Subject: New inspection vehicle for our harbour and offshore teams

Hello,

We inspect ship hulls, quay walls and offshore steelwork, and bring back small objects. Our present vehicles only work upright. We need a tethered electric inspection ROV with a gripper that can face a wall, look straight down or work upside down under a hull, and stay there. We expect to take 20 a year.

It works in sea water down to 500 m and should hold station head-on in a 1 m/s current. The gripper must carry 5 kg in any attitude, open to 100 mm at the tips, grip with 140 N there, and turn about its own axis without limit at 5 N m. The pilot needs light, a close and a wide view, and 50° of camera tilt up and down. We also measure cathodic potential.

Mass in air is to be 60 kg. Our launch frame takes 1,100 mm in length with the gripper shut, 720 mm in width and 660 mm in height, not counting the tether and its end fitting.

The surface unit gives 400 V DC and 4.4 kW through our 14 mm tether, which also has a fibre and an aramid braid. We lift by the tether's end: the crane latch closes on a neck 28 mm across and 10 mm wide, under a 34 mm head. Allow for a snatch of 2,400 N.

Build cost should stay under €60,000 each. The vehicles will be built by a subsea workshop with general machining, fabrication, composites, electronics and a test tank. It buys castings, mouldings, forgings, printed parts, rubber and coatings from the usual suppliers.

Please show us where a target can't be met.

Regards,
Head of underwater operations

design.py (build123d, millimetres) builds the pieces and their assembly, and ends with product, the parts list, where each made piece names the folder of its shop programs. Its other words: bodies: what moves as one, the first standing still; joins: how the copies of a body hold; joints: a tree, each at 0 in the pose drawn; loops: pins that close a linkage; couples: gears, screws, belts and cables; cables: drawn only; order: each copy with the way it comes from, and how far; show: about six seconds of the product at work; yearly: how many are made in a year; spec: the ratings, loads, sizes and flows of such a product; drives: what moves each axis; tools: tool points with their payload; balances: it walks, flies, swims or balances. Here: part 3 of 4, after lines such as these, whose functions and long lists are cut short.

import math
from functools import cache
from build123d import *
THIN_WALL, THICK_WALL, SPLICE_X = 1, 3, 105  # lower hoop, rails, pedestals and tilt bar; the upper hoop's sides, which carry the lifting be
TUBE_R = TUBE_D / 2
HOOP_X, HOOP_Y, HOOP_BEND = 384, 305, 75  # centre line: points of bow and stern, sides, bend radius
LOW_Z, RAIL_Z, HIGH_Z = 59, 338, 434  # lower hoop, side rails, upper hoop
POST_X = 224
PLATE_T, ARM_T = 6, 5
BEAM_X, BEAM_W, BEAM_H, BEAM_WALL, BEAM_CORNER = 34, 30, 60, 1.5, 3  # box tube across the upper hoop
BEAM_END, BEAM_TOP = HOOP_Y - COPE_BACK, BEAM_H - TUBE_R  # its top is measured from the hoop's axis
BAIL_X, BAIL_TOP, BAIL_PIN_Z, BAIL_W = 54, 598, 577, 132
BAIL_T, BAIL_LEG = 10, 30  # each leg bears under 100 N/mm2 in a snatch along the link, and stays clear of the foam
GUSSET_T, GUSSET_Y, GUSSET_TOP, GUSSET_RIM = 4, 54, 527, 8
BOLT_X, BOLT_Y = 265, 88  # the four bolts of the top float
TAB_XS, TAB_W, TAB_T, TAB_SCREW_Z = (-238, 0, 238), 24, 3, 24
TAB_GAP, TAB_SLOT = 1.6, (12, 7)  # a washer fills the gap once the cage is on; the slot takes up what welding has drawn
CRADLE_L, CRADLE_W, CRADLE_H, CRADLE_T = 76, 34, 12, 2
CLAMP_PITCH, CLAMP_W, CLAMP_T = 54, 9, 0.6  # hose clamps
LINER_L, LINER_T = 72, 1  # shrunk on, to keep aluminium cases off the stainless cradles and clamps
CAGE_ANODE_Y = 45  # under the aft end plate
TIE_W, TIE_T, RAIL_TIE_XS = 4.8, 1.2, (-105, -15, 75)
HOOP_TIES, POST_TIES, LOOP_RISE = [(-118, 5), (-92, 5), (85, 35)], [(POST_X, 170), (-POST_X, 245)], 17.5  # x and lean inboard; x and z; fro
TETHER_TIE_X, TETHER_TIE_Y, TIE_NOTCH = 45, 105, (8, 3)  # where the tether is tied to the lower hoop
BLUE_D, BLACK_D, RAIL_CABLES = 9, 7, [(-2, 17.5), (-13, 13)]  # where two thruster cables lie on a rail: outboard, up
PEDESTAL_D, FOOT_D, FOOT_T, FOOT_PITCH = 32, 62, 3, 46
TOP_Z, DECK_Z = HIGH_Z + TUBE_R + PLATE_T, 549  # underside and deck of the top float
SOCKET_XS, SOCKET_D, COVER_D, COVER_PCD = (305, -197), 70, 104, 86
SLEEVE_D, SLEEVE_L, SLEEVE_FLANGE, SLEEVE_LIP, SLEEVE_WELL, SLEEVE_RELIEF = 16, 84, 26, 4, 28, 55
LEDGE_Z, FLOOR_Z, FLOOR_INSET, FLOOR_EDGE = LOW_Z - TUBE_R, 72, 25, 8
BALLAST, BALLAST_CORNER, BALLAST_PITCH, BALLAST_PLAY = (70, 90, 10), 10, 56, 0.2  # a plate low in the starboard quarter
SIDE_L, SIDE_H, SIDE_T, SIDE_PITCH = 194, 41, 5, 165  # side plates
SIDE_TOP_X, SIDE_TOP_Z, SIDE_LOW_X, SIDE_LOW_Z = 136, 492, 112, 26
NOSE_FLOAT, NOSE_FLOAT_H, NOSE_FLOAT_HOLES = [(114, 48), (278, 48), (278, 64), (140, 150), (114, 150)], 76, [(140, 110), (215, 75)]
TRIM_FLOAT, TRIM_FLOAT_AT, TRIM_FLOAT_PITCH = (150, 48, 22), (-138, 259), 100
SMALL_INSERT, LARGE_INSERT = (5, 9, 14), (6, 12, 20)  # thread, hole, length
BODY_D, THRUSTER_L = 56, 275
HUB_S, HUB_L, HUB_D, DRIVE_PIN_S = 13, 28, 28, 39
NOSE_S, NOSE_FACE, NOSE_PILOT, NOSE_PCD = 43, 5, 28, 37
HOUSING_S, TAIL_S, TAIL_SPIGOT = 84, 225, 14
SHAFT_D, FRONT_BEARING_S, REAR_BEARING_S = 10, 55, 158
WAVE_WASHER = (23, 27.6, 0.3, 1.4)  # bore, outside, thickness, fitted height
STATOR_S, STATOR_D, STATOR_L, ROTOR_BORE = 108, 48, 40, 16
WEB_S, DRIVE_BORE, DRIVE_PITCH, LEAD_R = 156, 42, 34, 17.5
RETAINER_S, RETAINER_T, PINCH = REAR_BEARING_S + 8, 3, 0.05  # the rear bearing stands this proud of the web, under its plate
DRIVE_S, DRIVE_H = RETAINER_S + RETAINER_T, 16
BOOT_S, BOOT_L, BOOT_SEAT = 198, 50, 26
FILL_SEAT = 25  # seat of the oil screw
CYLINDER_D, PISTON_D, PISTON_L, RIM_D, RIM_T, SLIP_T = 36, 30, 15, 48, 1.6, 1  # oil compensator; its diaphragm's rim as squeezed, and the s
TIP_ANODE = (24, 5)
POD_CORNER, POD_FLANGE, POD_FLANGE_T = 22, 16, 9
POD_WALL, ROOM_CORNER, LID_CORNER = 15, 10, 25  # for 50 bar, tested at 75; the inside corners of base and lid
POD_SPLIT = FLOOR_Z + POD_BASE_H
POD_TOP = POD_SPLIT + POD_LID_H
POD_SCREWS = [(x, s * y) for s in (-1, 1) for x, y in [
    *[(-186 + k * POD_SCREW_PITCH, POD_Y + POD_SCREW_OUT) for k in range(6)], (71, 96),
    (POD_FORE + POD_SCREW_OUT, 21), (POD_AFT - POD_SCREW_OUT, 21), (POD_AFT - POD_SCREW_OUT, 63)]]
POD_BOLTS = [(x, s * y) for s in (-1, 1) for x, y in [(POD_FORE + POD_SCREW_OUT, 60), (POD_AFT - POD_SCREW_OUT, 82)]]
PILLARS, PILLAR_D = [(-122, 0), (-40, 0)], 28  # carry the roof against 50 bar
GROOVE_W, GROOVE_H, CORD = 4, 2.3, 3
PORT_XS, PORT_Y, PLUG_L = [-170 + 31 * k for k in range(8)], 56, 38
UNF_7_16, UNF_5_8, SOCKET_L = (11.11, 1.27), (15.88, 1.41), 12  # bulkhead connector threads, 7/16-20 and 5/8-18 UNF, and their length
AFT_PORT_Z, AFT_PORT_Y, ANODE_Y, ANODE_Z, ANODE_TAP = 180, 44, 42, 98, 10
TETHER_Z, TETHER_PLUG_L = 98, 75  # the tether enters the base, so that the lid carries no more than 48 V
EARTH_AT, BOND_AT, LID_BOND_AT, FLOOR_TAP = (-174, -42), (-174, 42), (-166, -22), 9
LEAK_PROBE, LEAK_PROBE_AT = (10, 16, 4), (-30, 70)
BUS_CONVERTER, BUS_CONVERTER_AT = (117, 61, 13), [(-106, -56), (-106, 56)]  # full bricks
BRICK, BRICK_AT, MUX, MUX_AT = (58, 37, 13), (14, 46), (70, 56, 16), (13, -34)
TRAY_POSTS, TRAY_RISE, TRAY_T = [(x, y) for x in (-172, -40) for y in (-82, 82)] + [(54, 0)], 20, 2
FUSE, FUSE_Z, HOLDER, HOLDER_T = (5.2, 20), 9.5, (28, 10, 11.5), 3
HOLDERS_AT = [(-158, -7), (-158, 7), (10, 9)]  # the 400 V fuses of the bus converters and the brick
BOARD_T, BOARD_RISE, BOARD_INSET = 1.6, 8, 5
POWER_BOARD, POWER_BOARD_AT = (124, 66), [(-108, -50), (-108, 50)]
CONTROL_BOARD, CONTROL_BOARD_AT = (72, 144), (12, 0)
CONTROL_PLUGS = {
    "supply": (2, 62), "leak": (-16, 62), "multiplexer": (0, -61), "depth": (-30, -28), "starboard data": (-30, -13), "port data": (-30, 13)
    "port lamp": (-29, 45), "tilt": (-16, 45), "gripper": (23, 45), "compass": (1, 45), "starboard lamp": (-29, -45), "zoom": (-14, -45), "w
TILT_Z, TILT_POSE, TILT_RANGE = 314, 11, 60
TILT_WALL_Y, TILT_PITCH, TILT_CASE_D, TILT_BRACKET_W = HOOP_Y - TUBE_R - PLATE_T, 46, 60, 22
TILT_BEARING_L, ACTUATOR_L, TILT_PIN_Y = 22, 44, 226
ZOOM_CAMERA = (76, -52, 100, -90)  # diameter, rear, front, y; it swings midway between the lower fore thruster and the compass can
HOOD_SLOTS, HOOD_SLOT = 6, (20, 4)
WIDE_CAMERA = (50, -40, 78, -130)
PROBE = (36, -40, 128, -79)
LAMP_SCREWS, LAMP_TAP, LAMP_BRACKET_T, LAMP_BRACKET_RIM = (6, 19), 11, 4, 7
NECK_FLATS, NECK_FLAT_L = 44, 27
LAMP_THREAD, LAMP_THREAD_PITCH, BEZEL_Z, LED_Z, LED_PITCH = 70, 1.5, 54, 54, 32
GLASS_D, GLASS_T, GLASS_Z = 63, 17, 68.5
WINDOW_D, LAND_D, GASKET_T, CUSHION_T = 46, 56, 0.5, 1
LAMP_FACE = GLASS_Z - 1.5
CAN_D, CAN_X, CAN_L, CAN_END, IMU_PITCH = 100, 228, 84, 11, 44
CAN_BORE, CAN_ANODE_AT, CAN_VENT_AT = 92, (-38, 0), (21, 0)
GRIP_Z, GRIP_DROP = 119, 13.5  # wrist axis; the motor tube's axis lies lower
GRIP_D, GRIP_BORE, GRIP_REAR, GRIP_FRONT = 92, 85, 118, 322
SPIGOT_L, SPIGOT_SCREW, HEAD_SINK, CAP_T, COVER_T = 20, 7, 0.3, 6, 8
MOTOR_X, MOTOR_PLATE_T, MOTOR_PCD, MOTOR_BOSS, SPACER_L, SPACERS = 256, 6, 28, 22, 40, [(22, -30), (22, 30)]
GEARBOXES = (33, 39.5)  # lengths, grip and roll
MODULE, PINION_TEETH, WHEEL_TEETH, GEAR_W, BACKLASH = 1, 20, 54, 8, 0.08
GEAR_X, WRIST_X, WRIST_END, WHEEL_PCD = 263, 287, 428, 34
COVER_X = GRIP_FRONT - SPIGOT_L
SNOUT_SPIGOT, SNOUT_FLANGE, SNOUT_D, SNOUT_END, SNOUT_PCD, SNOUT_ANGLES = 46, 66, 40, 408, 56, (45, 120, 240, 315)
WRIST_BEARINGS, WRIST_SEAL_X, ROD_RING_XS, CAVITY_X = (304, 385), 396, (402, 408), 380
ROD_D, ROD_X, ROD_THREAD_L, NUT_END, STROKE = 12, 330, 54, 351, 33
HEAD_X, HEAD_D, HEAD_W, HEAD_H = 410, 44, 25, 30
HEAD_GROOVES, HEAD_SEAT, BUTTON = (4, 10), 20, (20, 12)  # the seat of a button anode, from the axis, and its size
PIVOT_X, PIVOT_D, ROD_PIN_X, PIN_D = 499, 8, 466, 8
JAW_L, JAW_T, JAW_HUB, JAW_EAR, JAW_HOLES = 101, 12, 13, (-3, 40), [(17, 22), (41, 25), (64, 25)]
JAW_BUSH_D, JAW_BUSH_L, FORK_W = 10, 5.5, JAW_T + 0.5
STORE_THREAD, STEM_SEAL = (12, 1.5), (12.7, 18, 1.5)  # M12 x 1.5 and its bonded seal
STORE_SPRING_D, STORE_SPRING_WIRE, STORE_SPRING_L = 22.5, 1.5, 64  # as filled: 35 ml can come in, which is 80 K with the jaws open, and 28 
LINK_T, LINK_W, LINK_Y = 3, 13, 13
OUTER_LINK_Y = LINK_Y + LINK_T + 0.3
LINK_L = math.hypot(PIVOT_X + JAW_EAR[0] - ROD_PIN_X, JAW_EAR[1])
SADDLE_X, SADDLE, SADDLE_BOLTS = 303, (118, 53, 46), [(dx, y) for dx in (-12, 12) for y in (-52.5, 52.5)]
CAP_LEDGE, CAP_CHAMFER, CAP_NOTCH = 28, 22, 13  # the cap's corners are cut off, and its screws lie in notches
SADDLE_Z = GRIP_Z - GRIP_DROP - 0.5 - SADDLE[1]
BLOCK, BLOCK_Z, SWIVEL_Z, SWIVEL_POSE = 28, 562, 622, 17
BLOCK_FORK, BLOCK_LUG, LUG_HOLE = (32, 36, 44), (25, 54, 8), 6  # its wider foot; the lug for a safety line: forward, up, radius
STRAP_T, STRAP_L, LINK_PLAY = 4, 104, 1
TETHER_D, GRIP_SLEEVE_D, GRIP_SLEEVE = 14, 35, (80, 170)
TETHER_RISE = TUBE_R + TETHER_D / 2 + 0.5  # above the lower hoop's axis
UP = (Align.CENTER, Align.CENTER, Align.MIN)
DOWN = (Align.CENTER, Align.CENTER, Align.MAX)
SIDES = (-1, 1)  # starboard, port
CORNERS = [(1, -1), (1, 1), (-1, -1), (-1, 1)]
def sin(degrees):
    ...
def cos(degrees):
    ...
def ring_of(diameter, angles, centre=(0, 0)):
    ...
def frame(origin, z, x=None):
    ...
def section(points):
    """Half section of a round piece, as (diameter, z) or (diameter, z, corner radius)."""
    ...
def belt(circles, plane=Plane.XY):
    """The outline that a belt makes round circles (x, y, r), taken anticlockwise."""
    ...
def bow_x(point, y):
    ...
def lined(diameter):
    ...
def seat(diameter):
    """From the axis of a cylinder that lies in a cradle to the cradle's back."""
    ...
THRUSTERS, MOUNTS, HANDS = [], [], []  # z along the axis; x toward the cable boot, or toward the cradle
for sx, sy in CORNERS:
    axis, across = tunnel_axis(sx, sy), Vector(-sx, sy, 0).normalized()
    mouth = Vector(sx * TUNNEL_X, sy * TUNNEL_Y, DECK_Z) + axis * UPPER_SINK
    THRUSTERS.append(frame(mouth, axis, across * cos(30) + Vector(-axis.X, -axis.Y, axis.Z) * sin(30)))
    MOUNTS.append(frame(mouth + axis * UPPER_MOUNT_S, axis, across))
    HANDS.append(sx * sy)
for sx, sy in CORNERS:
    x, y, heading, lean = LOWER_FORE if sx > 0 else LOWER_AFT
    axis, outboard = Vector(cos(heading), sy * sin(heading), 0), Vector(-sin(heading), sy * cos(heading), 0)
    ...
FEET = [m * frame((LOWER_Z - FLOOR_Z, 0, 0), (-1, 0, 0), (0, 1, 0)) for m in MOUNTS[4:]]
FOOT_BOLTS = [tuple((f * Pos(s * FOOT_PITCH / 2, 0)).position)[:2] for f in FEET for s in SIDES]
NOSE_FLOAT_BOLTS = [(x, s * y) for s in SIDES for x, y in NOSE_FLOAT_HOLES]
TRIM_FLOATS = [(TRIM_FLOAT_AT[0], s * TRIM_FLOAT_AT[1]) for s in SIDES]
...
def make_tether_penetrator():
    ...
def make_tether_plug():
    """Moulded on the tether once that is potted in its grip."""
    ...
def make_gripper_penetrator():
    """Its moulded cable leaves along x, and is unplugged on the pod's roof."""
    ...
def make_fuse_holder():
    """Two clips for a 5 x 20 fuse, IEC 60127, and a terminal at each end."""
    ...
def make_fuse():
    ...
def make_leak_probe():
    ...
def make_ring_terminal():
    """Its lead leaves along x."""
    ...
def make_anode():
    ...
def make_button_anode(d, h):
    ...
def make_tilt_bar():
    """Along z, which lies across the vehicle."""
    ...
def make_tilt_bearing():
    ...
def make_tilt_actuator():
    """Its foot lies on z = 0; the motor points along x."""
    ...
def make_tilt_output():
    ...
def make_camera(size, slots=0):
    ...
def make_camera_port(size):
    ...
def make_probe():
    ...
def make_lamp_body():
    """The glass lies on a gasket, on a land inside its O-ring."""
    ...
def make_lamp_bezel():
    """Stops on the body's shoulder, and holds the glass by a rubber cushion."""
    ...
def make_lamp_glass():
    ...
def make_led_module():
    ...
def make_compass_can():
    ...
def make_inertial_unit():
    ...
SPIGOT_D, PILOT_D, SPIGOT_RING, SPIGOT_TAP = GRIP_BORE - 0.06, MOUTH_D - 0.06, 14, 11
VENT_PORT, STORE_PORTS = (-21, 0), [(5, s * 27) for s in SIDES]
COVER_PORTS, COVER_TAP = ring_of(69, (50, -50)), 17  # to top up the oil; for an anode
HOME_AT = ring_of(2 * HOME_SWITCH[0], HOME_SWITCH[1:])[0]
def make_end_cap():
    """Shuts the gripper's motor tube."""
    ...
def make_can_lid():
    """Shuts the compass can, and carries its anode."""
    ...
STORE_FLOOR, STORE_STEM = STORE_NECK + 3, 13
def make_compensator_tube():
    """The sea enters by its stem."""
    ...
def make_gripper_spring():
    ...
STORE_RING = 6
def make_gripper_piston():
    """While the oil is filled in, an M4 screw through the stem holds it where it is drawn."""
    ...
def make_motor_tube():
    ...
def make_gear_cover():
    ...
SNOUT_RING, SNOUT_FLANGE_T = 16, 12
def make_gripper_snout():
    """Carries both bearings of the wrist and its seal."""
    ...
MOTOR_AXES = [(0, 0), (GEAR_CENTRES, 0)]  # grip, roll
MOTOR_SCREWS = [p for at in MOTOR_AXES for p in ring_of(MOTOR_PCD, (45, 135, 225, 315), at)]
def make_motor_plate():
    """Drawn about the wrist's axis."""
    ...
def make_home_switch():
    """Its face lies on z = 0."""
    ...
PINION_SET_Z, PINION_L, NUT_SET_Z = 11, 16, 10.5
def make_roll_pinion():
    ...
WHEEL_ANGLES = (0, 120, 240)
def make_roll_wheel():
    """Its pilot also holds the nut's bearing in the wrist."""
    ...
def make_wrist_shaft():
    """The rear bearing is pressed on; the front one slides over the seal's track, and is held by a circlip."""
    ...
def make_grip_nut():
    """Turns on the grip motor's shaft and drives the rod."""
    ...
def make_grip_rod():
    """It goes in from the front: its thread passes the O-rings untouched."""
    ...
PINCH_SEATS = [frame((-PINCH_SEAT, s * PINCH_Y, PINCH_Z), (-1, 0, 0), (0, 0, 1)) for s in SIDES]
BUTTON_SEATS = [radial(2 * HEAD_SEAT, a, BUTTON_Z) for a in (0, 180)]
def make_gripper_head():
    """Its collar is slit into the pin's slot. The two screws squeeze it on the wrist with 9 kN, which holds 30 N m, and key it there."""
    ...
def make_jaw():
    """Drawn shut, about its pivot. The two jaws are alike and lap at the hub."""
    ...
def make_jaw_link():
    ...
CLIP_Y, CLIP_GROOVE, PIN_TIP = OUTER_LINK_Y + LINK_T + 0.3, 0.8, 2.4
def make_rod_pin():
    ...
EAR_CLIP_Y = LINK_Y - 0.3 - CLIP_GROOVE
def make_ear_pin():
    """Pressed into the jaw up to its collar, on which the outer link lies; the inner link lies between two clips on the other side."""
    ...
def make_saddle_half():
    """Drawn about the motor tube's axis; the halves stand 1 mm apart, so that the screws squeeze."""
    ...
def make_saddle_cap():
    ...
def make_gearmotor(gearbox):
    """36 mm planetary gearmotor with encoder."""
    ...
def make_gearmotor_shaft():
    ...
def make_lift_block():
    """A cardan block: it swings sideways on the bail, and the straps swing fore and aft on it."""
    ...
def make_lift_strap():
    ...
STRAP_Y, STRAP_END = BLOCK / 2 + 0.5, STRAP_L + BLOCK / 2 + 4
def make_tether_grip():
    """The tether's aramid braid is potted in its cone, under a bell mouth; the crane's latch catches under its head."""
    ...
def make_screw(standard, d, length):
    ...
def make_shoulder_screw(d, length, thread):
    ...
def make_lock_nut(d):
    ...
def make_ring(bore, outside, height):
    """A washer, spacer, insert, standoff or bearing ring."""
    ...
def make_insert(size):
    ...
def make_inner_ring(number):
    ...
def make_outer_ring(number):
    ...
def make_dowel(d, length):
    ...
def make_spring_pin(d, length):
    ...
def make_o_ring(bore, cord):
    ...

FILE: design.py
def make_shaft_seal(d, outside, w=7):
    """The air side lies on z = 0."""
    with BuildPart() as seal:
        revolve(section([(d + 3, 0), (outside - 1, 0), (outside, 0.7), (outside, w), (outside - 3, w), (outside - 3, 2), (d + 4, 2), (d + 5, w - 0.4), (d + 3, w - 0.4), (d, 0.72 * w), (d + 2.8, 2)]))
    return seal.part


def make_circlip(groove_d, thickness, width, lug, wide, hole, gap):
    """DIN 471, sprung into its groove."""
    inner, across = groove_d / 2, (gap + wide) / 2
    with BuildPart() as clip:
        with BuildSketch() as flat:
            with Locations((0, 0.2 * width)):
                Circle(inner + 0.8 * width)
            with Locations(*[(s * across, -0.6 * inner) for s in SIDES]):
                Rectangle(wide, inner + lug, align=(Align.CENTER, Align.MAX))
            Circle(inner + lug, mode=Mode.INTERSECT)
            Circle(inner, mode=Mode.SUBTRACT)
            Rectangle(gap, inner + 2 * lug, align=(Align.CENTER, Align.MAX), mode=Mode.SUBTRACT)
            fillet(flat.vertices(), 0.15 * width)
            with Locations(*[(s * across, -math.sqrt((inner + lug - hole) ** 2 - across**2)) for s in SIDES]):
                Circle(hole / 2, mode=Mode.SUBTRACT)
        extrude(amount=thickness)
    return clip.part


def make_bore_circlip(groove_d, thickness, width, lug, hole, gap):
    """DIN 472, sprung into its groove."""
    outer, across = groove_d / 2, gap / 2 + hole
    reach = outer - lug + hole
    with BuildPart() as clip:
        with BuildSketch() as flat:
            Circle(outer + width)
            with Locations((0, -0.2 * width)):
                Circle(outer - 0.8 * width, mode=Mode.SUBTRACT)
            with Locations(Rot(0, 0, math.degrees(math.asin(across / reach))) * Pos(-gap / 4, -outer)):
                Rectangle(2 * hole + gap / 2, 2 * lug)
            mirror(about=Plane.YZ)
            Circle(outer, mode=Mode.INTERSECT)
            Rectangle(gap, 2 * outer, align=(Align.CENTER, Align.MAX), mode=Mode.SUBTRACT)
            fillet(flat.vertices(), 0.2 * width)
            with Locations(*[(s * across, -math.sqrt(reach**2 - across**2)) for s in SIDES]):
                Circle(hole / 2, mode=Mode.SUBTRACT)
        extrude(amount=thickness)
    return clip.part


def make_wave_washer(bore, outside, thickness, height):
    wave = (height - thickness) / 2
    edges = [Edge.make_spline([(d / 2 * cos(a), d / 2 * sin(a), wave * (1 + cos(3 * a))) for a in range(0, 360, 10)], periodic=True) for d in (bore, outside)]
    with BuildPart() as washer:
        extrude(Face.make_surface_from_curves(*edges), thickness, dir=(0, 0, 1))
    return washer.part


def make_liner(diameter):
    return make_ring(diameter, lined(diameter), LINER_L)


def make_e_clip(groove_d, outside, thickness, gap):
    with BuildPart() as clip:
        with BuildSketch():
            Circle(outside / 2)
            Circle(groove_d / 2, mode=Mode.SUBTRACT)
            Rectangle(outside, gap, align=(Align.MIN, Align.CENTER), mode=Mode.SUBTRACT)
        extrude(amount=thickness)
    return clip.part


def make_tray_post():
    with BuildPart() as post:
        with BuildSketch():
            RegularPolygon(3.5, 6, major_radius=False)
        extrude(amount=TRAY_RISE)
        Cylinder(2, 5, align=DOWN)
        with Locations((0, 0, TRAY_RISE)):
            Cylinder(2, 9, align=DOWN, mode=Mode.SUBTRACT)
    return post.part

def make_hose_clamp(diameter):
    """Round a cylinder and the cradle on its x side."""
    bend = 2 * CRADLE_T
    x, y = seat(diameter) - bend, CRADLE_W / 2 - bend
    with BuildPart() as clamp:
        for grow, mode in ((CLAMP_T, Mode.ADD), (0, Mode.SUBTRACT)):
            extrude(belt([(0, 0, diameter / 2 + grow), (x, -y, bend + grow), (x, y, bend + grow)]), CLAMP_W / 2, both=True, mode=mode)
        with Locations(frame((-6, diameter / 2 + 4, 0), (1, 0, 0))):
            Cylinder(3.8, 12, align=UP)  # worm housing
            Cylinder(3.2, 11.4, align=UP, mode=Mode.SUBTRACT)
            with Locations((0, 0, 12)):
                Cylinder(2.5, 4, align=UP)
    return clamp.part


def make_cable_tie(cables):
    """Round a tube of the cage and the cables (x, y, r) that lie on it."""
    with BuildPart() as tie:
        for grow, mode in ((TIE_T, Mode.ADD), (0, Mode.SUBTRACT)):
            extrude(belt([(x, y, r + grow) for x, y, r in [(0, 0, TUBE_R), *cables]]), TIE_W / 2, both=True, mode=mode)
        with Locations((-TUBE_R - 0.5, 0)):
            Box(4, 6, TIE_W + 1, align=(Align.MAX, Align.CENTER, Align.CENTER))
    return tie.part


# ---------------------------------------------------------------- Places of the copies

def lift(z):
    return Pos(0, 0, z)


def spread(points, z):
    return [Pos(x, y, z) for x, y in points]


def in_gripper(x, drop=0):
    return frame((x, 0, GRIP_Z - drop), (1, 0, 0), (0, 0, -1))


def on_tilt_bar(d, y, side):
    """Mount of a camera above (1) or below (-1) the bar."""
    return TILT * frame((0, y, side * (TUBE_R + seat(d))), (1, 0, 0), (0, 0, -side))


def loop_tie(at, along, toward):
    """z along the tube, y toward the cable."""
    return frame(at, along, Vector(toward).cross(Vector(along)))


def loop_ties(side):
    return [*[loop_tie((x, side * HOOP_Y, HIGH_Z), (side, 0, 0), (0, -side * sin(lean), -cos(lean))) for x, lean in HOOP_TIES],
            *[loop_tie((x, side * HOOP_Y, z), (0, 0, 1), (-math.copysign(cos(35), x), -side * sin(35), 0)) for x, z in POST_TIES]]


def clamps(mount, turned=False):
    return [mount * lift(s * CLAMP_PITCH / 2) * Rot(180 * turned, 0, 0) for s in SIDES]


FLIP = Rot(180, 0, 0)
ENDS = [Rot(0, 0, 0), Rot(0, 0, 180)]  # bow, stern
TILT = Pos(POST_X, 0, TILT_Z) * Rot(0, TILT_POSE, 0)
TILT_BRACKETS = [frame((POST_X, s * TILT_WALL_Y, TILT_Z), (0, s, 0), (1, 0, 0)) for s in SIDES]
TILT_ACTUATOR = TILT_BRACKETS[1] * Rot(0, 180, 0)
ZOOM, WIDE, PROBE_MOUNT = on_tilt_bar(lined(ZOOM_CAMERA[0]), ZOOM_CAMERA[3], -1), on_tilt_bar(WIDE_CAMERA[0], WIDE_CAMERA[3], 1), on_tilt_bar(PROBE[0], PROBE[3], 1)
CAMERA_PLUGS = [mount * lift(size[1]) * FLIP for mount, size in ((ZOOM, ZOOM_CAMERA), (WIDE, WIDE_CAMERA))]
CAN_Z = HIGH_Z + TUBE_R - seat(lined(CAN_D))
CAN, CAN_MOUNT = (frame((x, 0, CAN_Z), (1, 0, 0), (0, 0, 1)) for x in (CAN_X, BOLT_X))
CRADLES = [(m, lined(BODY_D)) for m in MOUNTS] + [(CAN_MOUNT, lined(CAN_D)), (ZOOM, lined(ZOOM_CAMERA[0])), (WIDE, WIDE_CAMERA[0]), (PROBE_MOUNT, PROBE[0])]
ARMS = [frame((m * Pos(seat(lined(BODY_D)), 0)).position, (0, 0, sx * sy), (-sx, sy, 0)) for m, (sx, sy) in zip(MOUNTS, CORNERS)]
SIDE_PLATES = [on_side(x, s, SIDE_TOP_Z) for x, s in TOP_SIDES] + [on_side(x, s, SIDE_LOW_Z) for x, s in LOW_SIDES]
SIDE_SCREWS = [p * Pos(s * SIDE_PITCH / 2, 0) for p in SIDE_PLATES for s in SIDES]
WEIGHTED = [k for k, (x, side) in enumerate(LOW_SIDES, len(TOP_SIDES)) if x < 0 and side < 0]  # the side plate with a weight behind it
POD_FLOOR = FLOOR_Z + POD_WALL
TRAY_Z = POD_FLOOR + TRAY_RISE
BOARD_Z = TRAY_Z + BOARD_RISE
POWER_BOARDS = [Pos(*at, BOARD_Z) * end for at, end in zip(POWER_BOARD_AT, ENDS)]  # their inlets face the centre line
CONTROL = Pos(*CONTROL_BOARD_AT, BOARD_Z)
HEXAGON_H = 6
ROOF_PLUGS = spread(PORTS, POD_TOP + HEXAGON_H)  # straight, so that a socket may stop at any angle
HOLDERS = spread(HOLDERS_AT, POD_FLOOR)
TUBE = in_gripper(GRIP_REAR, GRIP_DROP)
CAPS = [TUBE, CAN * Rot(0, 0, 180)]
CAP_FACES = [c * lift(-CAP_T) * FLIP * Rot(0, 0, -90) for c in CAPS]
CAN_PLUG = CAP_FACES[1] * lift(HEXAGON_H)
COVER_FACE = in_gripper(GRIP_FRONT + COVER_T, GRIP_DROP)
FILL_PORTS = [CAPS[1] * Pos(*CAN_VENT_AT, -CAP_T) * FLIP, COVER_FACE * Pos(*COVER_PORTS[0])]
STORES = [TUBE * Pos(*at, SOCKET_L - CAP_T + STEM_SEAL[2]) for at in STORE_PORTS]
BUTTONS = [*[in_gripper(HEAD_X) * place for place in BUTTON_SEATS], COVER_FACE * Pos(*COVER_PORTS[1]), CAPS[1] * Pos(*CAN_ANODE_AT, -CAP_T) * FLIP]
LAMP_SEATS = [lamp * radial(NECK_FLATS + 2 * LAMP_BRACKET_T, 0, z) for lamp in LAMPS for z in LAMP_SCREWS]
ANODES = [on_stern_wall(s * ANODE_Y, ANODE_Z) for s in SIDES] + [Pos(-BOLT_X, s * CAGE_ANODE_Y, HIGH_Z + TUBE_R) * FLIP for s in SIDES]
TETHER_PORT = on_stern_wall(0, TETHER_Z)
PISTON_S = TAIL_S - TAIL_SPIGOT - SLIP_T
OIL_PORTS = [t * radial(2 * FILL_SEAT, 180, BOOT_S) for t in THRUSTERS]
EARTHS = [Pos(*EARTH_AT, POD_FLOOR) * Rot(0, 0, 90), Pos(*BOND_AT, POD_FLOOR) * Rot(0, 0, -90),  # the tether's earth, and both ends of the lid's bond
          Pos(*LID_BOND_AT, POD_TOP - POD_WALL) * Rot(0, 0, 90) * FLIP]
HOME = in_gripper(MOTOR_X + MOTOR_PLATE_T) * Pos(*HOME_AT)
TUBE_SCREWS = [TUBE * radial(GRIP_D - 2 * HEAD_SINK, a, z) for z in (SPIGOT_SCREW, GRIP_FRONT - GRIP_REAR - SPIGOT_SCREW) for a in SPIGOT_ANGLES]
CAN_SCREWS = [CAPS[1] * radial(CAN_D - 2 * HEAD_SINK, a, SPIGOT_SCREW) for a in SPIGOT_ANGLES]
MOTORS = [in_gripper(MOTOR_X) * Pos(*at) for at in MOTOR_AXES]
MOTOR_SHAFTS = [m * Rot(0, 0, a) for m, a in zip(MOTORS, (180, 180 / PINION_TEETH))]
GRIP_NUT, PINION = (m * lift(GEAR_X - MOTOR_X) for m in MOTOR_SHAFTS)
SET_SCREWS = [GRIP_NUT * radial(16, 0, NUT_SET_Z), PINION * radial(16, 0, PINION_SET_Z)]
JAWS = [frame((PIVOT_X, 0, GRIP_Z), (0, s, 0), (1, 0, 0)) for s in SIDES]  # upper, lower
EAR_PINS = [j * Pos(*JAW_EAR) * FLIP for j in JAWS]
ROD_PIN = frame((ROD_PIN_X, 0, GRIP_Z), (0, 1, 0), (1, 0, 0))
LINK_ANGLE = math.degrees(math.asin(JAW_EAR[1] / LINK_L))
LINKS = [j * Pos(ROD_PIN_X - PIVOT_X, 0, z) * Rot(0, 0, LINK_ANGLE) for j in JAWS for z in (LINK_Y, -OUTER_LINK_Y - LINK_T)]  # inner and outer, of each jaw
LINK_CLIPS = [c for pin in EAR_PINS for c in (pin * FLIP * lift(OUTER_LINK_Y), pin * lift(CLIP_Y))] + [ROD_PIN * turn * lift(CLIP_Y) for turn in (Location(), FLIP)]
PIVOT = frame((PIVOT_X, HEAD_W / 2, GRIP_Z), (0, 1, 0), (1, 0, 0))
SADDLES = [frame((SADDLE_X, 0, GRIP_Z - GRIP_DROP), (1, 0, 0), (0, s, 0)) for s in SIDES]  # lower, upper
LIFT_LINK = Pos(BAIL_X, 0, SWIVEL_Z) * Rot(0, SWIVEL_POSE, 0)
STRAPS = [LIFT_LINK * frame((0, s * STRAP_Y, 0), (0, s, 0), (0, 0, 1)) for s in SIDES]
RAIL_TIES = [frame((x, s * HOOP_Y, RAIL_Z), (s, 0, 0), (0, s, 0)) for s in SIDES for x in RAIL_TIE_XS]
LOOP_TIES = [tie for s in SIDES for tie in loop_ties(s)]
BAIL_BOLT = [frame((BAIL_X + s * BLOCK_FORK[0] / 2, 0, BAIL_PIN_Z), (s, 0, 0), (0, 0, 1)) for s in SIDES]
SWIVEL_BOLT = [frame((BAIL_X, s * (STRAP_Y + STRAP_T + LINK_PLAY / 2), SWIVEL_Z), (0, s, 0), (0, 0, 1)) for s in SIDES]


if __name__ == "__main__":
    def cap_screw(d, length):
        return make_screw("ISO4762", d, length)

    def sunk_screw(d, length):
        return make_screw("ISO10642", d, length)

    def button_screw(d, length):
        return make_screw("ISO7380", d, length)

    def at(places, piece, shift=Location()):
        return [place * shift * piece for place in places]

    def in_thrusters(piece, *stations, turn=Location()):
        return [t * lift(s) * turn * piece for t in THRUSTERS for s in stations]

    assembly = Compound(children=[
        Location() * make_bottom_float(),  # Bottom float-1
        lift(TOP_Z) * make_top_float(),  # Top float-1
        *at([lift(FLOOR_Z + NOSE_FLOAT_H) * FLIP, lift(FLOOR_Z)], make_nose_float()),  # Nose float
        *at(spread(TRIM_FLOATS, FLOOR_Z), make_trim_float()),  # Trim float
        *at(spread(NOSE_FLOAT_BOLTS, FLOOR_Z), make_nose_float_spacer()),  # Nose float spacer
        *at(spread(TRIM_FLOAT_BOLTS, FLOOR_Z), make_trim_float_spacer()),  # Trim float spacer
        *at(spread(NOSE_FLOAT_BOLTS, FLOOR_Z + NOSE_FLOAT_H) + spread(TRIM_FLOAT_BOLTS, FLOOR_Z + TRIM_FLOAT[2]), make_ring(6.4, 18, 1.6)),  # Float washer
        *at(spread(NOSE_FLOAT_BOLTS, FLOOR_Z + NOSE_FLOAT_H + 1.6), cap_screw(6, 90)),  # Nose float screw
        *at(spread(TRIM_FLOAT_BOLTS, FLOOR_Z + TRIM_FLOAT[2] + 1.6), cap_screw(6, 35)),  # Trim float screw
        *at(spread(FLOOR_INSERTS, FLOOR_Z) + spread(SADDLE_INSERTS, SADDLE_Z) + TAB_PLACES, make_insert(LARGE_INSERT), FLIP),  # Large insert
        *at(SIDE_SCREWS + spread(COVER_SCREWS, DECK_Z) + BALLAST_SCREWS, make_insert(SMALL_INSERT), FLIP),  # Small insert
        BALLAST_SEAT * make_ballast_plate(),  # Ballast plate-1
        *at(BALLAST_SCREWS, cap_screw(5, 16), lift(BALLAST[2])),  # Ballast screw
        *at([SIDE_PLATES[k] for k in WEIGHTED], make_trim_weight(), FLIP),  # Trim weight
        *at(SIDE_PLATES, make_side_plate()),  # Side plate
        *at([Pos(x, 0, DECK_Z) for x in SOCKET_XS], make_socket_cover()),  # Socket cover
        *at(SIDE_SCREWS, sunk_screw(5, 16), lift(SIDE_T)),  # Plate screw
        *at(spread(COVER_SCREWS, DECK_Z), button_screw(5, 16), lift(SIDE_T)),  # Cover screw
        *at(spread(FLOAT_BOLTS, TOP_Z), make_float_sleeve()),  # Float sleeve
        *at(spread(FLOAT_BOLTS, TOP_Z + SLEEVE_L), cap_screw(6, 90)),  # Float bolt

        *at(ENDS, make_hoop_half(), lift(LOW_Z)),  # Hoop half
        *at(ENDS, make_hoop_end(), lift(HIGH_Z)),  # Hoop end
        *at([frame((-SPLICE_X, s * HOOP_Y, HIGH_Z), (1, 0, 0), (0, 0, -1)) for s in SIDES], make_hoop_side()),  # Hoop side
        *at([frame((sx * POST_X, sy * HOOP_Y, (LOW_Z + HIGH_Z) / 2), (1, 0, 0), (0, 0, 1)) for sx, sy in CORNERS], make_post()),  # Post
        *at([Pos(0, s * HOOP_Y, RAIL_Z) for s in SIDES], make_side_rail()),  # Side rail
        frame((BEAM_X, 0, HIGH_Z), (1, 0, 0), (0, 1, 0)) * make_lifting_beam(),  # Lifting beam-1
        *at([frame((BEAM_X, s * BEAM_END, HIGH_Z), (0, s, 0), (-s, 0, 0)) for s in SIDES], make_beam_cap()),  # Beam cap
        *at([frame((BEAM_X, s * GUSSET_Y + GUSSET_T / 2, HIGH_Z), (0, -1, 0), (1, 0, 0)) for s in SIDES], make_bail_gusset()),  # Bail gusset
        frame((BAIL_X - BAIL_T / 2, 0, HIGH_Z), (1, 0, 0), (0, 1, 0)) * make_bail(),  # Bail-1
        *at(ENDS, make_end_plate(), lift(HIGH_Z + TUBE_R)),  # End plate
        *at(ARMS, make_thruster_arm()),  # Thruster arm
        *at(TAB_PLACES[:len(TABS)], make_float_tab(), lift(TAB_GAP)),  # Float tab
        *at(TAB_PLACES[len(TABS):], make_point_tab(), lift(TAB_GAP)),  # Point tab
        *at(TAB_PLACES, make_ring(6.4, 12, TAB_GAP)),  # Tab shim
        *at(TAB_PLACES, button_screw(6, 20), lift(TAB_GAP + TAB_T)),  # Tab screw
        *at(TILT_BRACKETS, make_tilt_bracket()),  # Tilt bracket
        *at(LAMP_SHELVES, make_lamp_bracket()),  # Lamp bracket
        *at([m * Pos(seat(d), 0) * Rot(0, -90, 0) for m, d in CRADLES], make_cradle()),  # Cradle
        *at(FEET, make_pedestal_foot()),  # Pedestal foot
        *at(FEET, make_pedestal(), lift(FOOT_T)),  # Pedestal
        *at(spread(FOOT_BOLTS, FLOOR_Z + FOOT_T), cap_screw(6, 20)),  # Foot screw
        *at(RAIL_TIES, make_cable_tie([(x, y, BLUE_D / 2) for x, y in RAIL_CABLES])),  # Rail tie
        *at(LOOP_TIES, make_cable_tie([(0, LOOP_RISE, BLUE_D / 2)])),  # Loop tie
        *at(TETHER_TIES, make_cable_tie([(0, TETHER_RISE, TETHER_D / 2)])),  # Tether tie

        *in_thrusters(make_thruster_housing(), HOUSING_S),  # Thruster housing
        *in_thrusters(make_thruster_nose(), NOSE_S),  # Thruster nose
        *in_thrusters(make_thruster_tail(), TAIL_S - TAIL_SPIGOT),  # Thruster tail
        *in_thrusters(make_button_anode(*TIP_ANODE), THRUSTER_L),  # Tip anode
        *in_thrusters(sunk_screw(6, 12), THRUSTER_L + TIP_ANODE[1]),  # Tip screw
        *in_thrusters(make_thruster_shaft(), SHAFT_S),  # Thruster shaft
        *in_thrusters(make_stator(), STATOR_S),  # Thruster stator
        *in_thrusters(make_rotor(), STATOR_S - 2),  # Thruster rotor
        *in_thrusters(make_inner_ring(6001), FRONT_BEARING_S),  # Nose bearing inner
        *in_thrusters(make_outer_ring(6001), FRONT_BEARING_S),  # Nose bearing outer
        *in_thrusters(make_wave_washer(*WAVE_WASHER), FRONT_BEARING_S - WAVE_WASHER[3]),  # Wave washer
        *in_thrusters(make_inner_ring(6000), REAR_BEARING_S),  # Thruster bearing inner
        *in_thrusters(make_outer_ring(6000), REAR_BEARING_S),  # Thruster bearing outer
        *in_thrusters(make_circlip(9.6, 1, 1.8, 3.3, 3, 1.5, 2.4), RETAINER_S),  # Shaft circlip
        *in_thrusters(make_bearing_plate(), RETAINER_S),  # Bearing plate
        *in_thrusters(make_shaft_seal(SHAFT_D, 22), NOSE_S + 2),  # Thruster seal
        *in_thrusters(make_o_ring(47, 2), HOUSING_S + 3.3),  # Nose O-ring
        *in_thrusters(make_thruster_drive(), DRIVE_S),  # Thruster drive
        *at([t * Pos(0, s * DRIVE_PITCH / 2, DRIVE_S + 4) for t in THRUSTERS for s in SIDES], cap_screw(3, 16)),  # Drive screw
        *in_thrusters(make_diaphragm(), PISTON_S),  # Diaphragm
        *in_thrusters(make_ring(CYLINDER_D + 0.5, RIM_D, SLIP_T), PISTON_S),  # Slip washer
        *in_thrusters(make_compensator_piston(), PISTON_S),  # Compensator piston
        *in_thrusters(make_compensator_spring(), PISTON_S + PISTON_L),  # Compensator spring
        *at(THRUSTERS, make_cable_boot(), radial(2 * BOOT_SEAT, 0, BOOT_S)),  # Cable boot
        *at(OIL_PORTS, make_ring(4.5, 7, 1)),  # Oil seal
        *at(OIL_PORTS, button_screw(4, 6), lift(1)),  # Oil screw
        *at(THRUSTERS, make_duct()),  # Duct
        *at([t * Pos(x, y, NOSE_S) for t in THRUSTERS for x, y in ring_of(NOSE_PCD, (0, 90, 180, 270))], cap_screw(3, 12), FLIP),  # Duct screw
        *at(THRUSTERS, make_dowel(3, 18), frame((-9, 0, DRIVE_PIN_S), (1, 0, 0))),  # Drive pin
        *at([t for t, hand in zip(THRUSTERS, HANDS) if hand > 0], make_right_propeller(), lift(HUB_S)),  # Right propeller
        *at([t for t, hand in zip(THRUSTERS, HANDS) if hand < 0], make_left_propeller(), lift(HUB_S)),  # Left propeller
        *in_thrusters(make_lock_nut(8), HUB_S, turn=FLIP),  # Propeller nut
        *at(MOUNTS, make_liner(BODY_D), lift(-LINER_L / 2)),  # Thruster liner
        *at([c for m in MOUNTS for c in clamps(m)], make_hose_clamp(lined(BODY_D))),  # Thruster clamp

        lift(FLOOR_Z) * make_pod_base(),  # Pod base-1
        lift(POD_SPLIT) * make_pod_lid(),  # Pod lid-1
        lift(POD_SPLIT - GROOVE_H + CORD / 2) * make_pod_seal(),  # Pod seal-1
        *at(spread(PILLARS, POD_SPLIT - 7), make_dowel(4, 12)),  # Pod dowel
        *at(spread(POD_SCREWS, POD_SPLIT + POD_FLANGE_T), cap_screw(5, 16)),  # Pod screw
        *at(spread(POD_BOLTS, FLOOR_Z), make_pod_spacer()),  # Pod spacer
        *at(spread(POD_BOLTS, POD_SPLIT + POD_FLANGE_T), cap_screw(6, 80)),  # Pod bolt
        *at(spread(BUS_CONVERTER_AT, POD_FLOOR), make_module(BUS_CONVERTER)),  # Bus converter
        Pos(*BRICK_AT, POD_FLOOR) * make_module(BRICK),  # Brick converter-1
        Pos(*MUX_AT, POD_FLOOR) * make_module(MUX),  # Multiplexer-1
        *at(spread(MODULE_SCREWS, POD_FLOOR + 5), cap_screw(3, 10)),  # Module screw
        *at(HOLDERS, make_fuse_holder()),  # Fuse holder
        *at(HOLDERS, cap_screw(3, 8), lift(HOLDER_T)),  # Holder screw
        *at(HOLDERS[:2], make_fuse(), frame((0, 0, FUSE_Z), (1, 0, 0))),  # Converter fuse
        HOLDERS[2] * frame((0, 0, FUSE_Z), (1, 0, 0)) * make_fuse(),  # Brick fuse-1
        *at(EARTHS, make_ring_terminal()),  # Earth terminal
        *at(EARTHS, cap_screw(4, 8), lift(1.6)),  # Earth screw
        Pos(*LEAK_PROBE_AT, POD_FLOOR) * make_leak_probe(),  # Leak probe-1
        *at(spread(TRAY_POSTS, POD_FLOOR), make_tray_post()),  # Tray post
        lift(TRAY_Z) * make_tray(),  # Tray-1
        *at(spread(TRAY_POSTS, TRAY_Z + TRAY_T), cap_screw(4, 8)),  # Tray screw
        *at(spread(BOARD_SCREWS, TRAY_Z), make_ring(3, 4.2, BOARD_RISE)),  # Standoff
        *at(POWER_BOARDS, make_power_board()),  # Power board
        CONTROL * make_control_board(),  # Control board-1
        *at(spread(BOARD_SCREWS, BOARD_Z + BOARD_T), cap_screw(3, 8)),  # Board screw
        *at(spread(PORTS, POD_TOP) + CAP_FACES[1:] + [lamp * FLIP for lamp in LAMPS], make_bulkhead()),  # Socket
        *at(ROOF_PLUGS, make_straight_plug()),  # Roof plug
        CAN_PLUG * make_angle_plug(),  # Angle plug-1
        TETHER_PORT * make_tether_penetrator(),  # Tether penetrator-1
        TETHER_PORT * lift(HEXAGON_H) * make_tether_plug(),  # Tether plug-1
        on_stern_wall(-AFT_PORT_Y, AFT_PORT_Z) * make_bulkhead(nose=(16, 20)),  # Depth sensor-1
        on_stern_wall(AFT_PORT_Y, AFT_PORT_Z) * make_bulkhead(nose=(12, 6)),  # Vacuum plug-1
        *at(ANODES, make_anode()),  # Anode
        *at(ANODES, cap_screw(5, 16), lift(10)),  # Anode screw

        TILT * frame((0, 0, 0), (0, 1, 0), (0, 0, 1)) * make_tilt_bar(),  # Tilt bar-1
        TILT_BRACKETS[0] * FLIP * make_tilt_bearing(),  # Tilt bearing-1
        TILT_ACTUATOR * make_tilt_actuator(),  # Tilt actuator-1
        TILT * frame((0, TILT_WALL_Y, 0), (0, -1, 0), (0, 0, 1)) * make_tilt_output(),  # Tilt output-1
        TILT * Pos(0, TILT_PIN_Y, -14) * make_spring_pin(5, 28),  # Tilt pin-1
        *at([TILT_BRACKETS[0] * Pos(s * TILT_PITCH / 2, 0, PLATE_T) for s in SIDES], cap_screw(6, 20)),  # Tilt bearing screw
        *at([TILT_BRACKETS[1] * Pos(s * TILT_PITCH / 2, 0, PLATE_T) for s in SIDES], cap_screw(6, 16)),  # Actuator screw
        ZOOM * make_camera(ZOOM_CAMERA, HOOD_SLOTS),  # Zoom camera-1
        ZOOM * make_camera_port(ZOOM_CAMERA),  # Zoom camera port-1
        ZOOM * lift(-LINER_L / 2) * make_liner(ZOOM_CAMERA[0]),  # Zoom camera liner-1
        *at(clamps(ZOOM), make_hose_clamp(lined(ZOOM_CAMERA[0]))),  # Zoom camera clamp
        WIDE * make_camera(WIDE_CAMERA),  # Wide camera-1
        WIDE * make_camera_port(WIDE_CAMERA),  # Wide camera port-1
        *at(clamps(WIDE, turned=True), make_hose_clamp(WIDE_CAMERA[0])),  # Wide camera clamp

        *at(CAMERA_PLUGS, make_straight_plug()),  # Camera plug
        PROBE_MOUNT * make_probe(),  # Probe-1
        *at(clamps(PROBE_MOUNT), make_hose_clamp(PROBE[0])),  # Probe clamp

        *at(LAMPS, make_lamp_body()),  # Lamp body
        *at(LAMPS, make_lamp_bezel(), lift(BEZEL_Z)),  # Lamp bezel
        *at(LAMPS, make_lamp_glass(), lift(GLASS_Z)),  # Lamp glass
        *at(LAMPS, make_o_ring(57, 2), lift(LAMP_FACE + 1)),  # Lamp O-ring
        *at(LAMPS, make_ring(WINDOW_D, LAND_D, GASKET_T), lift(GLASS_Z - GASKET_T)),  # Glass gasket
        *at(LAMPS, make_ring(53, GLASS_D, CUSHION_T), lift(GLASS_Z + GLASS_T)),  # Glass cushion
        *at(LAMPS, make_led_module(), lift(LED_Z)),  # LED module
        *at([lamp * Pos(0, s * LED_PITCH / 2, LED_Z + 2) for lamp in LAMPS for s in SIDES], cap_screw(3, 8)),  # LED screw
        *at(LAMP_SEATS, cap_screw(5, 12)),  # Lamp screw
        *at(LAMPS, make_straight_plug(), lift(-HEXAGON_H) * FLIP),  # Lamp plug
        CAN * make_compass_can(),  # Compass can-1
        CAPS[1] * make_can_lid(),  # Can lid-1
        CAPS[1] * lift(SPIGOT_RING + 1.3) * make_o_ring(88, 2),  # Can O-ring-1
        CAN * lift(CAN_L - CAN_END) * FLIP * make_inertial_unit(),  # Inertial unit-1
        *at([CAN * Pos(0, s * IMU_PITCH / 2, CAN_L - CAN_END - 5) for s in SIDES], cap_screw(3, 10), FLIP),  # Inertial unit screw
        *at(CAN_SCREWS, sunk_screw(4, 10)),  # Can screw
        CAN_MOUNT * lift(-LINER_L / 2) * make_liner(CAN_D),  # Can liner-1
        *at(clamps(CAN_MOUNT, turned=True), make_hose_clamp(lined(CAN_D))),  # Can clamp

        TUBE * make_motor_tube(),  # Motor tube-1
        TUBE * make_end_cap(),  # End cap-1
        *at([TUBE * lift(SPIGOT_RING + 1.3), in_gripper(GRIP_FRONT - SPIGOT_RING - 1.3, GRIP_DROP)], make_o_ring(81, 2)),  # Cap O-ring
        CAP_FACES[0] * make_gripper_penetrator(),  # Gripper penetrator-1
        *at(FILL_PORTS, button_screw(8, 10), lift(1)),  # Fill screw
        *at(FILL_PORTS, make_ring(8.7, 13, 1)),  # Fill seal
        TUBE * Pos(*VENT_PORT, -CAP_T) * FLIP * make_bulkhead(8, 13, (10, 2)),  # Relief valve-1
        *at(STORES, make_ring(*STEM_SEAL), FLIP),  # Stem seal
        *at(STORES, make_compensator_tube()),  # Compensator tube
        *at(STORES, make_gripper_spring(), lift(STORE_FLOOR)),  # Gripper spring
        *at(STORES, make_gripper_piston(), lift(STORE_FLOOR + STORE_SPRING_L)),  # Gripper piston
        *at(STORES, make_o_ring(20, 2), lift(STORE_FLOOR + STORE_SPRING_L + STORE_RING + 1.3)),  # Piston O-ring
        *at(TUBE_SCREWS, sunk_screw(4, 10)),  # Tube screw
        in_gripper(COVER_X, GRIP_DROP) * make_gear_cover(),  # Gear cover-1
        in_gripper(COVER_X) * make_gripper_snout(),  # Gripper snout-1
        in_gripper(COVER_X + SNOUT_RING + 1.3) * make_o_ring(42, 2),  # Snout O-ring-1
        *at([in_gripper(GRIP_FRONT + COVER_T + SNOUT_FLANGE_T) * Pos(*p) for p in ring_of(SNOUT_PCD, SNOUT_ANGLES)], cap_screw(4, 20)),  # Snout screw
        in_gripper(WRIST_BEARINGS[0]) * make_inner_ring(6805),  # Rear wrist bearing inner-1
        in_gripper(WRIST_BEARINGS[0]) * make_outer_ring(6805),  # Rear wrist bearing outer-1
        in_gripper(WRIST_BEARINGS[1]) * make_inner_ring(6804),  # Front wrist bearing inner-1
        in_gripper(WRIST_BEARINGS[1]) * make_outer_ring(6804),  # Front wrist bearing outer-1
        in_gripper(WRIST_BEARINGS[1] + 7) * make_circlip(19, 1.2, 2.6, 4, 4, 2, 3.6),  # Wrist circlip-1
        in_gripper(WRIST_SEAL_X + 7) * FLIP * make_shaft_seal(20, 32),  # Wrist seal-1
        in_gripper(WRIST_SEAL_X + 7) * make_bore_circlip(33.7, 1.2, 3.2, 5.4, 2.5, 6.6),  # Seal circlip-1
        in_gripper(WRIST_X) * make_wrist_shaft(),  # Wrist shaft-1
        *at([in_gripper(x) for x in ROD_RING_XS], make_o_ring(ROD_D, 1.5)),  # Rod O-ring
        in_gripper(GEAR_X) * make_roll_wheel(),  # Roll wheel-1
        in_gripper(GEAR_X) * Pos(*HOME_AT) * make_dowel(4, 2),  # Home magnet-1
        HOME * make_home_switch(),  # Home switch-1
        *at([in_gripper(GEAR_X) * Pos(*p) for p in ring_of(WHEEL_PCD, WHEEL_ANGLES)], sunk_screw(3, 30), FLIP),  # Wheel screw
        PINION * make_roll_pinion(),  # Roll pinion-1
        GRIP_NUT * make_grip_nut(),  # Grip nut-1
        in_gripper(WRIST_X + 1) * make_inner_ring(6902),  # Nut bearing inner-1
        in_gripper(WRIST_X + 1) * make_outer_ring(6902),  # Nut bearing outer-1
        in_gripper(WRIST_X) * make_circlip(14.3, 1, 2.2, 3.6, 3.4, 1.7, 3.3),  # Nut circlip-1
        *at(SET_SCREWS, make_screw("ISO4026", 4, 5)),  # Set screw
        in_gripper(MOTOR_X) * make_motor_plate(),  # Motor plate-1
        MOTORS[0] * make_gearmotor(GEARBOXES[0]),  # Grip motor-1
        MOTOR_SHAFTS[0] * make_gearmotor_shaft(),  # Grip motor shaft-1
        MOTORS[1] * make_gearmotor(GEARBOXES[1]),  # Roll motor-1
        MOTOR_SHAFTS[1] * make_gearmotor_shaft(),  # Roll motor shaft-1
        *at([in_gripper(MOTOR_X + MOTOR_PLATE_T) * Pos(*p) for p in MOTOR_SCREWS], sunk_screw(3, 12)),  # Motor screw
        *at([in_gripper(MOTOR_X + MOTOR_PLATE_T) * Pos(*p) for p in SPACERS], make_ring(5.3, 10, SPACER_L)),  # Spacer
        *at([in_gripper(MOTOR_X) * Pos(*p) for p in SPACERS], cap_screw(5, 55), FLIP),  # Spacer screw
        in_gripper(ROD_X) * make_grip_rod(),  # Grip rod-1
        in_gripper(HEAD_X) * make_gripper_head(),  # Gripper head-1
        *at(BUTTONS, make_button_anode(*BUTTON)),  # Button anode
        *at([in_gripper(HEAD_X) * place for place in PINCH_SEATS], cap_screw(5, 30)),  # Head screw
        *at(BUTTONS, sunk_screw(6, 20), lift(BUTTON[1])),  # Button screw
        *at(JAWS, make_jaw()),  # Jaw
        *at(JAWS, make_ring(PIVOT_D + 0.03, JAW_BUSH_D, JAW_BUSH_L), lift(-JAW_T / 2 + 0.2)),  # Jaw bush
        *at(EAR_PINS, make_ear_pin()),  # Ear pin
        ROD_PIN * make_rod_pin(),  # Rod pin-1
        *at(LINKS, make_jaw_link()),  # Jaw link
        *at(LINK_CLIPS, make_e_clip(6, 12, 0.7, 5.3), lift(0.05)),  # Link clip
        *at(EAR_PINS, make_e_clip(6, 12, 0.7, 5.3), FLIP * lift(EAR_CLIP_Y + 0.05)),  # Ear clip
        PIVOT * lift(-HEAD_W) * FLIP * make_shoulder_screw(PIVOT_D, HEAD_W, 6),  # Pivot screw-1
        PIVOT * make_ring(6.4, 12, 1.6),  # Pivot washer-1
        PIVOT * lift(1.6) * make_lock_nut(6),  # Pivot nut-1
        SADDLES[0] * make_saddle_half(),  # Saddle half-1
        SADDLES[1] * make_saddle_cap(),  # Saddle cap-1
        *at(spread(SADDLE_INSERTS, SADDLE_Z + SADDLE[1] + CAP_LEDGE + 1), make_ring(6.4, 12, 1.6)),  # Saddle washer
        *at(spread(SADDLE_INSERTS, SADDLE_Z + SADDLE[1] + CAP_LEDGE + 2.6), cap_screw(6, 100)),  # Saddle screw

        Pos(BAIL_X, 0, BLOCK_Z) * make_lift_block(),  # Lift block-1
        BAIL_BOLT[0] * cap_screw(10, 50),  # Bail bolt-1
        SWIVEL_BOLT[0] * cap_screw(10, 55),  # Swivel bolt-1
        *at([BAIL_BOLT[1], SWIVEL_BOLT[1]], make_lock_nut(10)),  # Link nut
        *at(STRAPS, make_lift_strap()),  # Lift strap
        LIFT_LINK * make_tether_grip(),  # Tether grip-1
    ])


# ---------------------------------------------------------------- Cables

X, Y, Z = Vector(1, 0, 0), Vector(0, 1, 0), Vector(0, 0, 1)


def numbers(vector):
    return [round(v, 5) for v in Vector(vector)]


def way(place, direction=Z):
    return (place * Pos(direction)).position - place.position


def cable(d, finish, start, points, end, moving=()):
    """It leaves one terminal and enters the other along their z; moving names the bodies of its first points."""
    spots = [start.position, *map(Vector, points), end.position]
    ways = [way(start), *[((b - a).normalized() + (c - b).normalized()).normalized() for a, b, c in zip(spots, spots[1:], spots[2:])], -way(end)]
    bodies = [*moving, *["frame"] * len(spots)]
    return {"d": d, "finish": finish, "through": [[body, numbers(p), numbers(w)] for body, p, w in zip(bodies, spots, ways)]}


def sided(points, side):
    return [(x, side * y, z) for x, y, z in points]


def plug_tip(plug):
    return plug * frame((26, 0, 15), (1, 0, 0))


def roof_plug(side, k):
    return ROOF_PLUGS[SIDES.index(side) * len(PORT_XS) + k] * lift(PLUG_L)


def roof_socket(side, k):
    return Pos(PORT_XS[k], side * PORT_Y, POD_TOP - SOCKET_L) * FLIP


def on_rail(x, k):
    return x, HOOP_Y + RAIL_CABLES[k][0], RAIL_Z + RAIL_CABLES[k][1]


def tied(k, along=0):
    return tuple((loop_ties(1)[k] * Pos(0, LOOP_RISE, along)).position)


def on_hoop(y):
    return bow_x(HOOP_X, y), y, LOW_Z + TETHER_RISE


BLUE, BLACK_CABLE, RED_WIRE, BLACK_WIRE, GREY_WIRE = "#2038b8 plastic", "black rubber", "red plastic", "black plastic", "grey plastic"
EARTH_WIRE = "#7ab020 plastic"
TETHER_WAY = [
    (LIFT_LINK * lift(GRIP_SLEEVE[1])).position, (LIFT_LINK * lift(GRIP_SLEEVE[0] + 4)).position, (79, 1, 654), (116, 7, 615), (190, 22, 592), (290, 40, 577), (378, 45, 558), (434, 55, 505),
    (424, 70, 452), (385, 104, 415), (338, 164, 411), (317, 240, 411), (280, 303, 396), (254, 309, 330), (252, 308, 200), (264, 290, 120), (310, 240, 84), on_hoop(TETHER_TIE_Y), (382, 0, 79.5), on_hoop(-TETHER_TIE_Y),
    (326, -205, 96), (284, -258, 106), (224, -271, 100), (130, -294, 83), (TETHER_TIE_X, -HOOP_Y, LOW_Z + TETHER_RISE), (-15, -302, 81), (-72, -290, 102), (-108, -250, 117), (-130, -195, 124), (-165, -152, 165),
    (-205, -128, 225), (-268, -88, 252), (-328, -46, 224), (-356, -14, 160), (-330, -1, 108)]
THRUSTER_WAYS = [  # upper fore, upper aft, lower fore, lower aft: plug on the pod, and the port side's way with its tied loop
    (2, [on_rail(130, 0), on_rail(RAIL_TIE_XS[2], 0), on_rail(RAIL_TIE_XS[0], 0), on_rail(-148, 0), (-180, 303, 386), tied(0, -13), tied(1, 12), (-44, 294, 392), (-46, 274, 345), (-74, 205, 322), (-102, 98, 312)]),
    (3, [on_rail(-150, 1), on_rail(RAIL_TIE_XS[0], 1), on_rail(RAIL_TIE_XS[2], 1), (102, 291, 353), (131, 291, 384), tied(2, 14), tied(2, -14), (34, 284, 386), (34, 266, 338), (-24, 196, 318), (-69, 98, 312)]),
    (1, [(290, 224, 81), (264, 262, 77), (228, 282, 82), (209, 293, 122), tied(3), (208, 296, 225), (176, 302, 296), (120, 304, 320), (0, 304, 320), (-72, 280, 314), (-118, 200, 308), (-137, 98, 312)]),
    (0, [(-188, 294, 94), (-222, 283, 79), (-252, 276, 106), (-236, 282, 152), (-212, 292, 202), tied(4), (-206, 296, 284), (-170, 292, 314), (-148, 250, 305), (-160, 190, 306), (-169, 98, 312)]),
]
SOCKET_USES = {-1: ("starboard lamp", "zoom", "wide", "probe"), 1: ("port lamp", "tilt", "compass", "gripper")}  # the four fore sockets of each row
PLUG_H, COIL_R = 9, 16


def pair(d, start, points, end, across):
    """A red and a black lead side by side."""
    return [cable(d, finish, Pos(across * s) * start, [Vector(p) + across * s for p in points], Pos(across * s) * end) for s, finish in zip(SIDES, (BLACK_WIRE, RED_WIRE))]


def with_signal(d, start, points, end, across):
    return [*pair(d, start, points, end, across), cable(d, GREY_WIRE, start, points, end)]


def on_power(side, at):
    return POWER_BOARDS[SIDES.index(side)] * Pos(*at, BOARD_T + PLUG_H)


def on_control(use):
    return CONTROL * Pos(*CONTROL_PLUGS[use], BOARD_T + PLUG_H)


def inside_stern(y, z=AFT_PORT_Z):
    return on_stern_wall(y, z) * lift(-SOCKET_L) * FLIP


def on_module(size, at, toward, along=0):
    """A terminal on the flank that looks toward that way."""
    return frame(Vector(at[0] + along * abs(toward.Y) + toward.X * size[0] / 2, at[1] + along * abs(toward.X) + toward.Y * size[1] / 2, POD_FLOOR + size[2] / 2), toward)


def on_holder(k, toward):
    return HOLDERS[k] * frame(toward * HOLDER[0] / 2 + Z * FUSE_Z, toward)


def lug_end(k):
    return EARTHS[k] * frame((14, 0, 2.1), (1, 0, 0))


def service_loop(d, plug, side, k):
    """Two loose turns from a board to the roof: the lid can be raised 140 mm, and the plug pulled."""
    low, high = plug.position, roof_socket(side, k).position
    turns = [low + (high - low) * (q + 1.6) / 11.2 + Vector(sin(90 * q), side * (cos(90 * q) - 1)) * COIL_R for q in range(1, 8)]
    return cable(d, GREY_WIRE, plug, turns, roof_socket(side, k))


def on_converter(side, along):
    return on_module(BUS_CONVERTER, BUS_CONVERTER_AT[SIDES.index(side)], -side * Y, along)


# Rails. 400 V DC, 12 A: surface unit, through its 16 A breaker, emergency stop (both poles) and insulation monitor, by the tether to the two bus converters and the brick,
#   each behind its own fuse on the pod's floor (8 A, 8 A, 2 A).
#   The tether's earth core ends on a screw of its own in the pod's floor, on bare metal, and a lead bonds the lid to that floor; all that leaves the pod is 48 V or less.
#   48 V, 2 x 60 A: each bus converter to its power board, which fuses four thrusters at 10 A (8 A rated, 10 A for seconds, so 40 A a side at most); each blue cable brings 48 V
#   and an RS-485 pair of its own to the drive in that thruster, and the drive's three phases and Hall lead reach the stator.
#   24 V, 12 A: brick to the control board, whatever the thrusters draw. Its bridges drive tilt actuator and roll motor (limited to 3.2 A) and grip motor (2.4 A), and it reads their
#   potentiometer, encoders and the wrist's home switch by the same black cables; it switches the two lamps (1.3 A each), and feeds cameras, probe, inertial unit, depth sensor and
#   multiplexer (1 A in all). Each of these feeds has a fuse of its own, and each data line that leaves the pod stands the supply beside it. Depth sensor and probe are 4-20 mA
#   loops; the inertial unit has CAN; zoom and focus go by RS-485; the leak probe has an input.
#   Video and commands go by the multiplexer and the tether's fibre. If the link is lost for 0.5 s, the drives stop.
#   No axis has a brake: worm and lead screw hold by themselves, and the wrist is held by its motor.
CABLES = [
    cable(TETHER_D, "#f0c814 plastic", LIFT_LINK * lift(GRIP_SLEEVE[1] + 30) * FLIP, TETHER_WAY, TETHER_PORT * lift(HEXAGON_H + TETHER_PLUG_L), ["lift link"] * 3),
    *[cable(BLUE_D, BLUE, t * radial(2 * (BOOT_SEAT + BOOT_L), 0, BOOT_S), sided(THRUSTER_WAYS[k // 2][1], SIDES[k % 2]), roof_plug(SIDES[k % 2], THRUSTER_WAYS[k // 2][0]))
      for k, t in enumerate(THRUSTERS)],
    *[cable(BLACK_D, BLACK_CABLE, lamp * FLIP * lift(HEXAGON_H + PLUG_L), sided([(150, 232, 286), (20, 180, 290), (-38, 92, 306)], s), roof_plug(s, 4)) for lamp, s in zip(LAMPS, SIDES)],
    # The three cables of the tilt bar hang in bights, long enough for its whole range
    cable(BLACK_D, BLACK_CABLE, CAMERA_PLUGS[0] * lift(PLUG_L), [(80, -94, 284), (14, -116, 300), (-40, -128, 346), (-58, -88, 378), (-28, -57, 340)], roof_plug(-1, 5), ["cameras"]),
    cable(BLACK_D, BLACK_CABLE, CAMERA_PLUGS[1] * lift(PLUG_L), [(80, -136, 388), (14, -138, 398), (-12, -90, 390), (8, -56, 338)], roof_plug(-1, 6), ["cameras"]),
    cable(BLACK_D, BLACK_CABLE, PROBE_MOUNT * lift(PROBE[1] - 12) * FLIP, [(112, -86, 376), (56, -84, 394), (30, -40, 388), (44, -34, 340)], roof_plug(-1, 7), ["cameras"]),
    cable(BLACK_D, BLACK_CABLE, TILT_ACTUATOR * frame((106, 0, ACTUATOR_L / 2 + 2), (1, 0, 0)), [(70, 238, 316), (20, 170, 308), (-9, 92, 306)], roof_plug(1, 5)),
    cable(BLACK_D, BLACK_CABLE, plug_tip(CAN_PLUG), [(185, 72, 376), (96, 120, 340), (32, 88, 314)], roof_plug(1, 6)),
    cable(BLACK_D, BLACK_CABLE, plug_tip(CAP_FACES[0]), [(104, 64, 107), (100, 105, 125), (82, 138, 190), (62, 128, 268), (52, 90, 306)], roof_plug(1, 7)),

    # Inside the housings
    *[lead for t in THRUSTERS for lead in with_signal(2.2, t * radial(2 * BOOT_SEAT - 10, 0, BOOT_S) * FLIP, [], t * Pos(-6, 0, DRIVE_S + DRIVE_H), way(t, Y) * 2.4)],
    *[cable(1.6, finish, t * Pos(6 - x, y, DRIVE_S + DRIVE_H), [(t * Pos(r, y, s)).position for r, s in ((11.8, DRIVE_S + DRIVE_H + 6 + x), (LEAD_R + x, DRIVE_S + DRIVE_H), (LEAD_R + x, RETAINER_S))],
            t * Pos(LEAD_R + 1.2 + x, y, STATOR_S + STATOR_L + 5))
      for t in THRUSTERS for finish, (x, y) in zip((RED_WIRE, BLACK_WIRE, "blue plastic", GREY_WIRE), ring_of(2.7, (45, 135, 225, 315)))],
    *[lead for lamp in LAMPS for lead in pair(2, lamp * lift(SOCKET_L), [], lamp * lift(LED_Z + 1) * FLIP, way(lamp, Y) * 3)],
    *with_signal(2, CAN * lift(SOCKET_L - CAP_T), [], CAN * lift(CAN_L - CAN_END - 22) * FLIP, Y * 2.5),
    *[cable(2, finish, TUBE * Pos(s * 2, 2.2 * k, SOCKET_L - CAP_T), [], m * Pos(5 * k, -7, -gearbox - 75.5) * FLIP)
      for m, gearbox, s in zip(MOTORS, GEARBOXES, SIDES) for k, finish in ((-1, BLACK_WIRE), (0, GREY_WIRE), (1, RED_WIRE))],
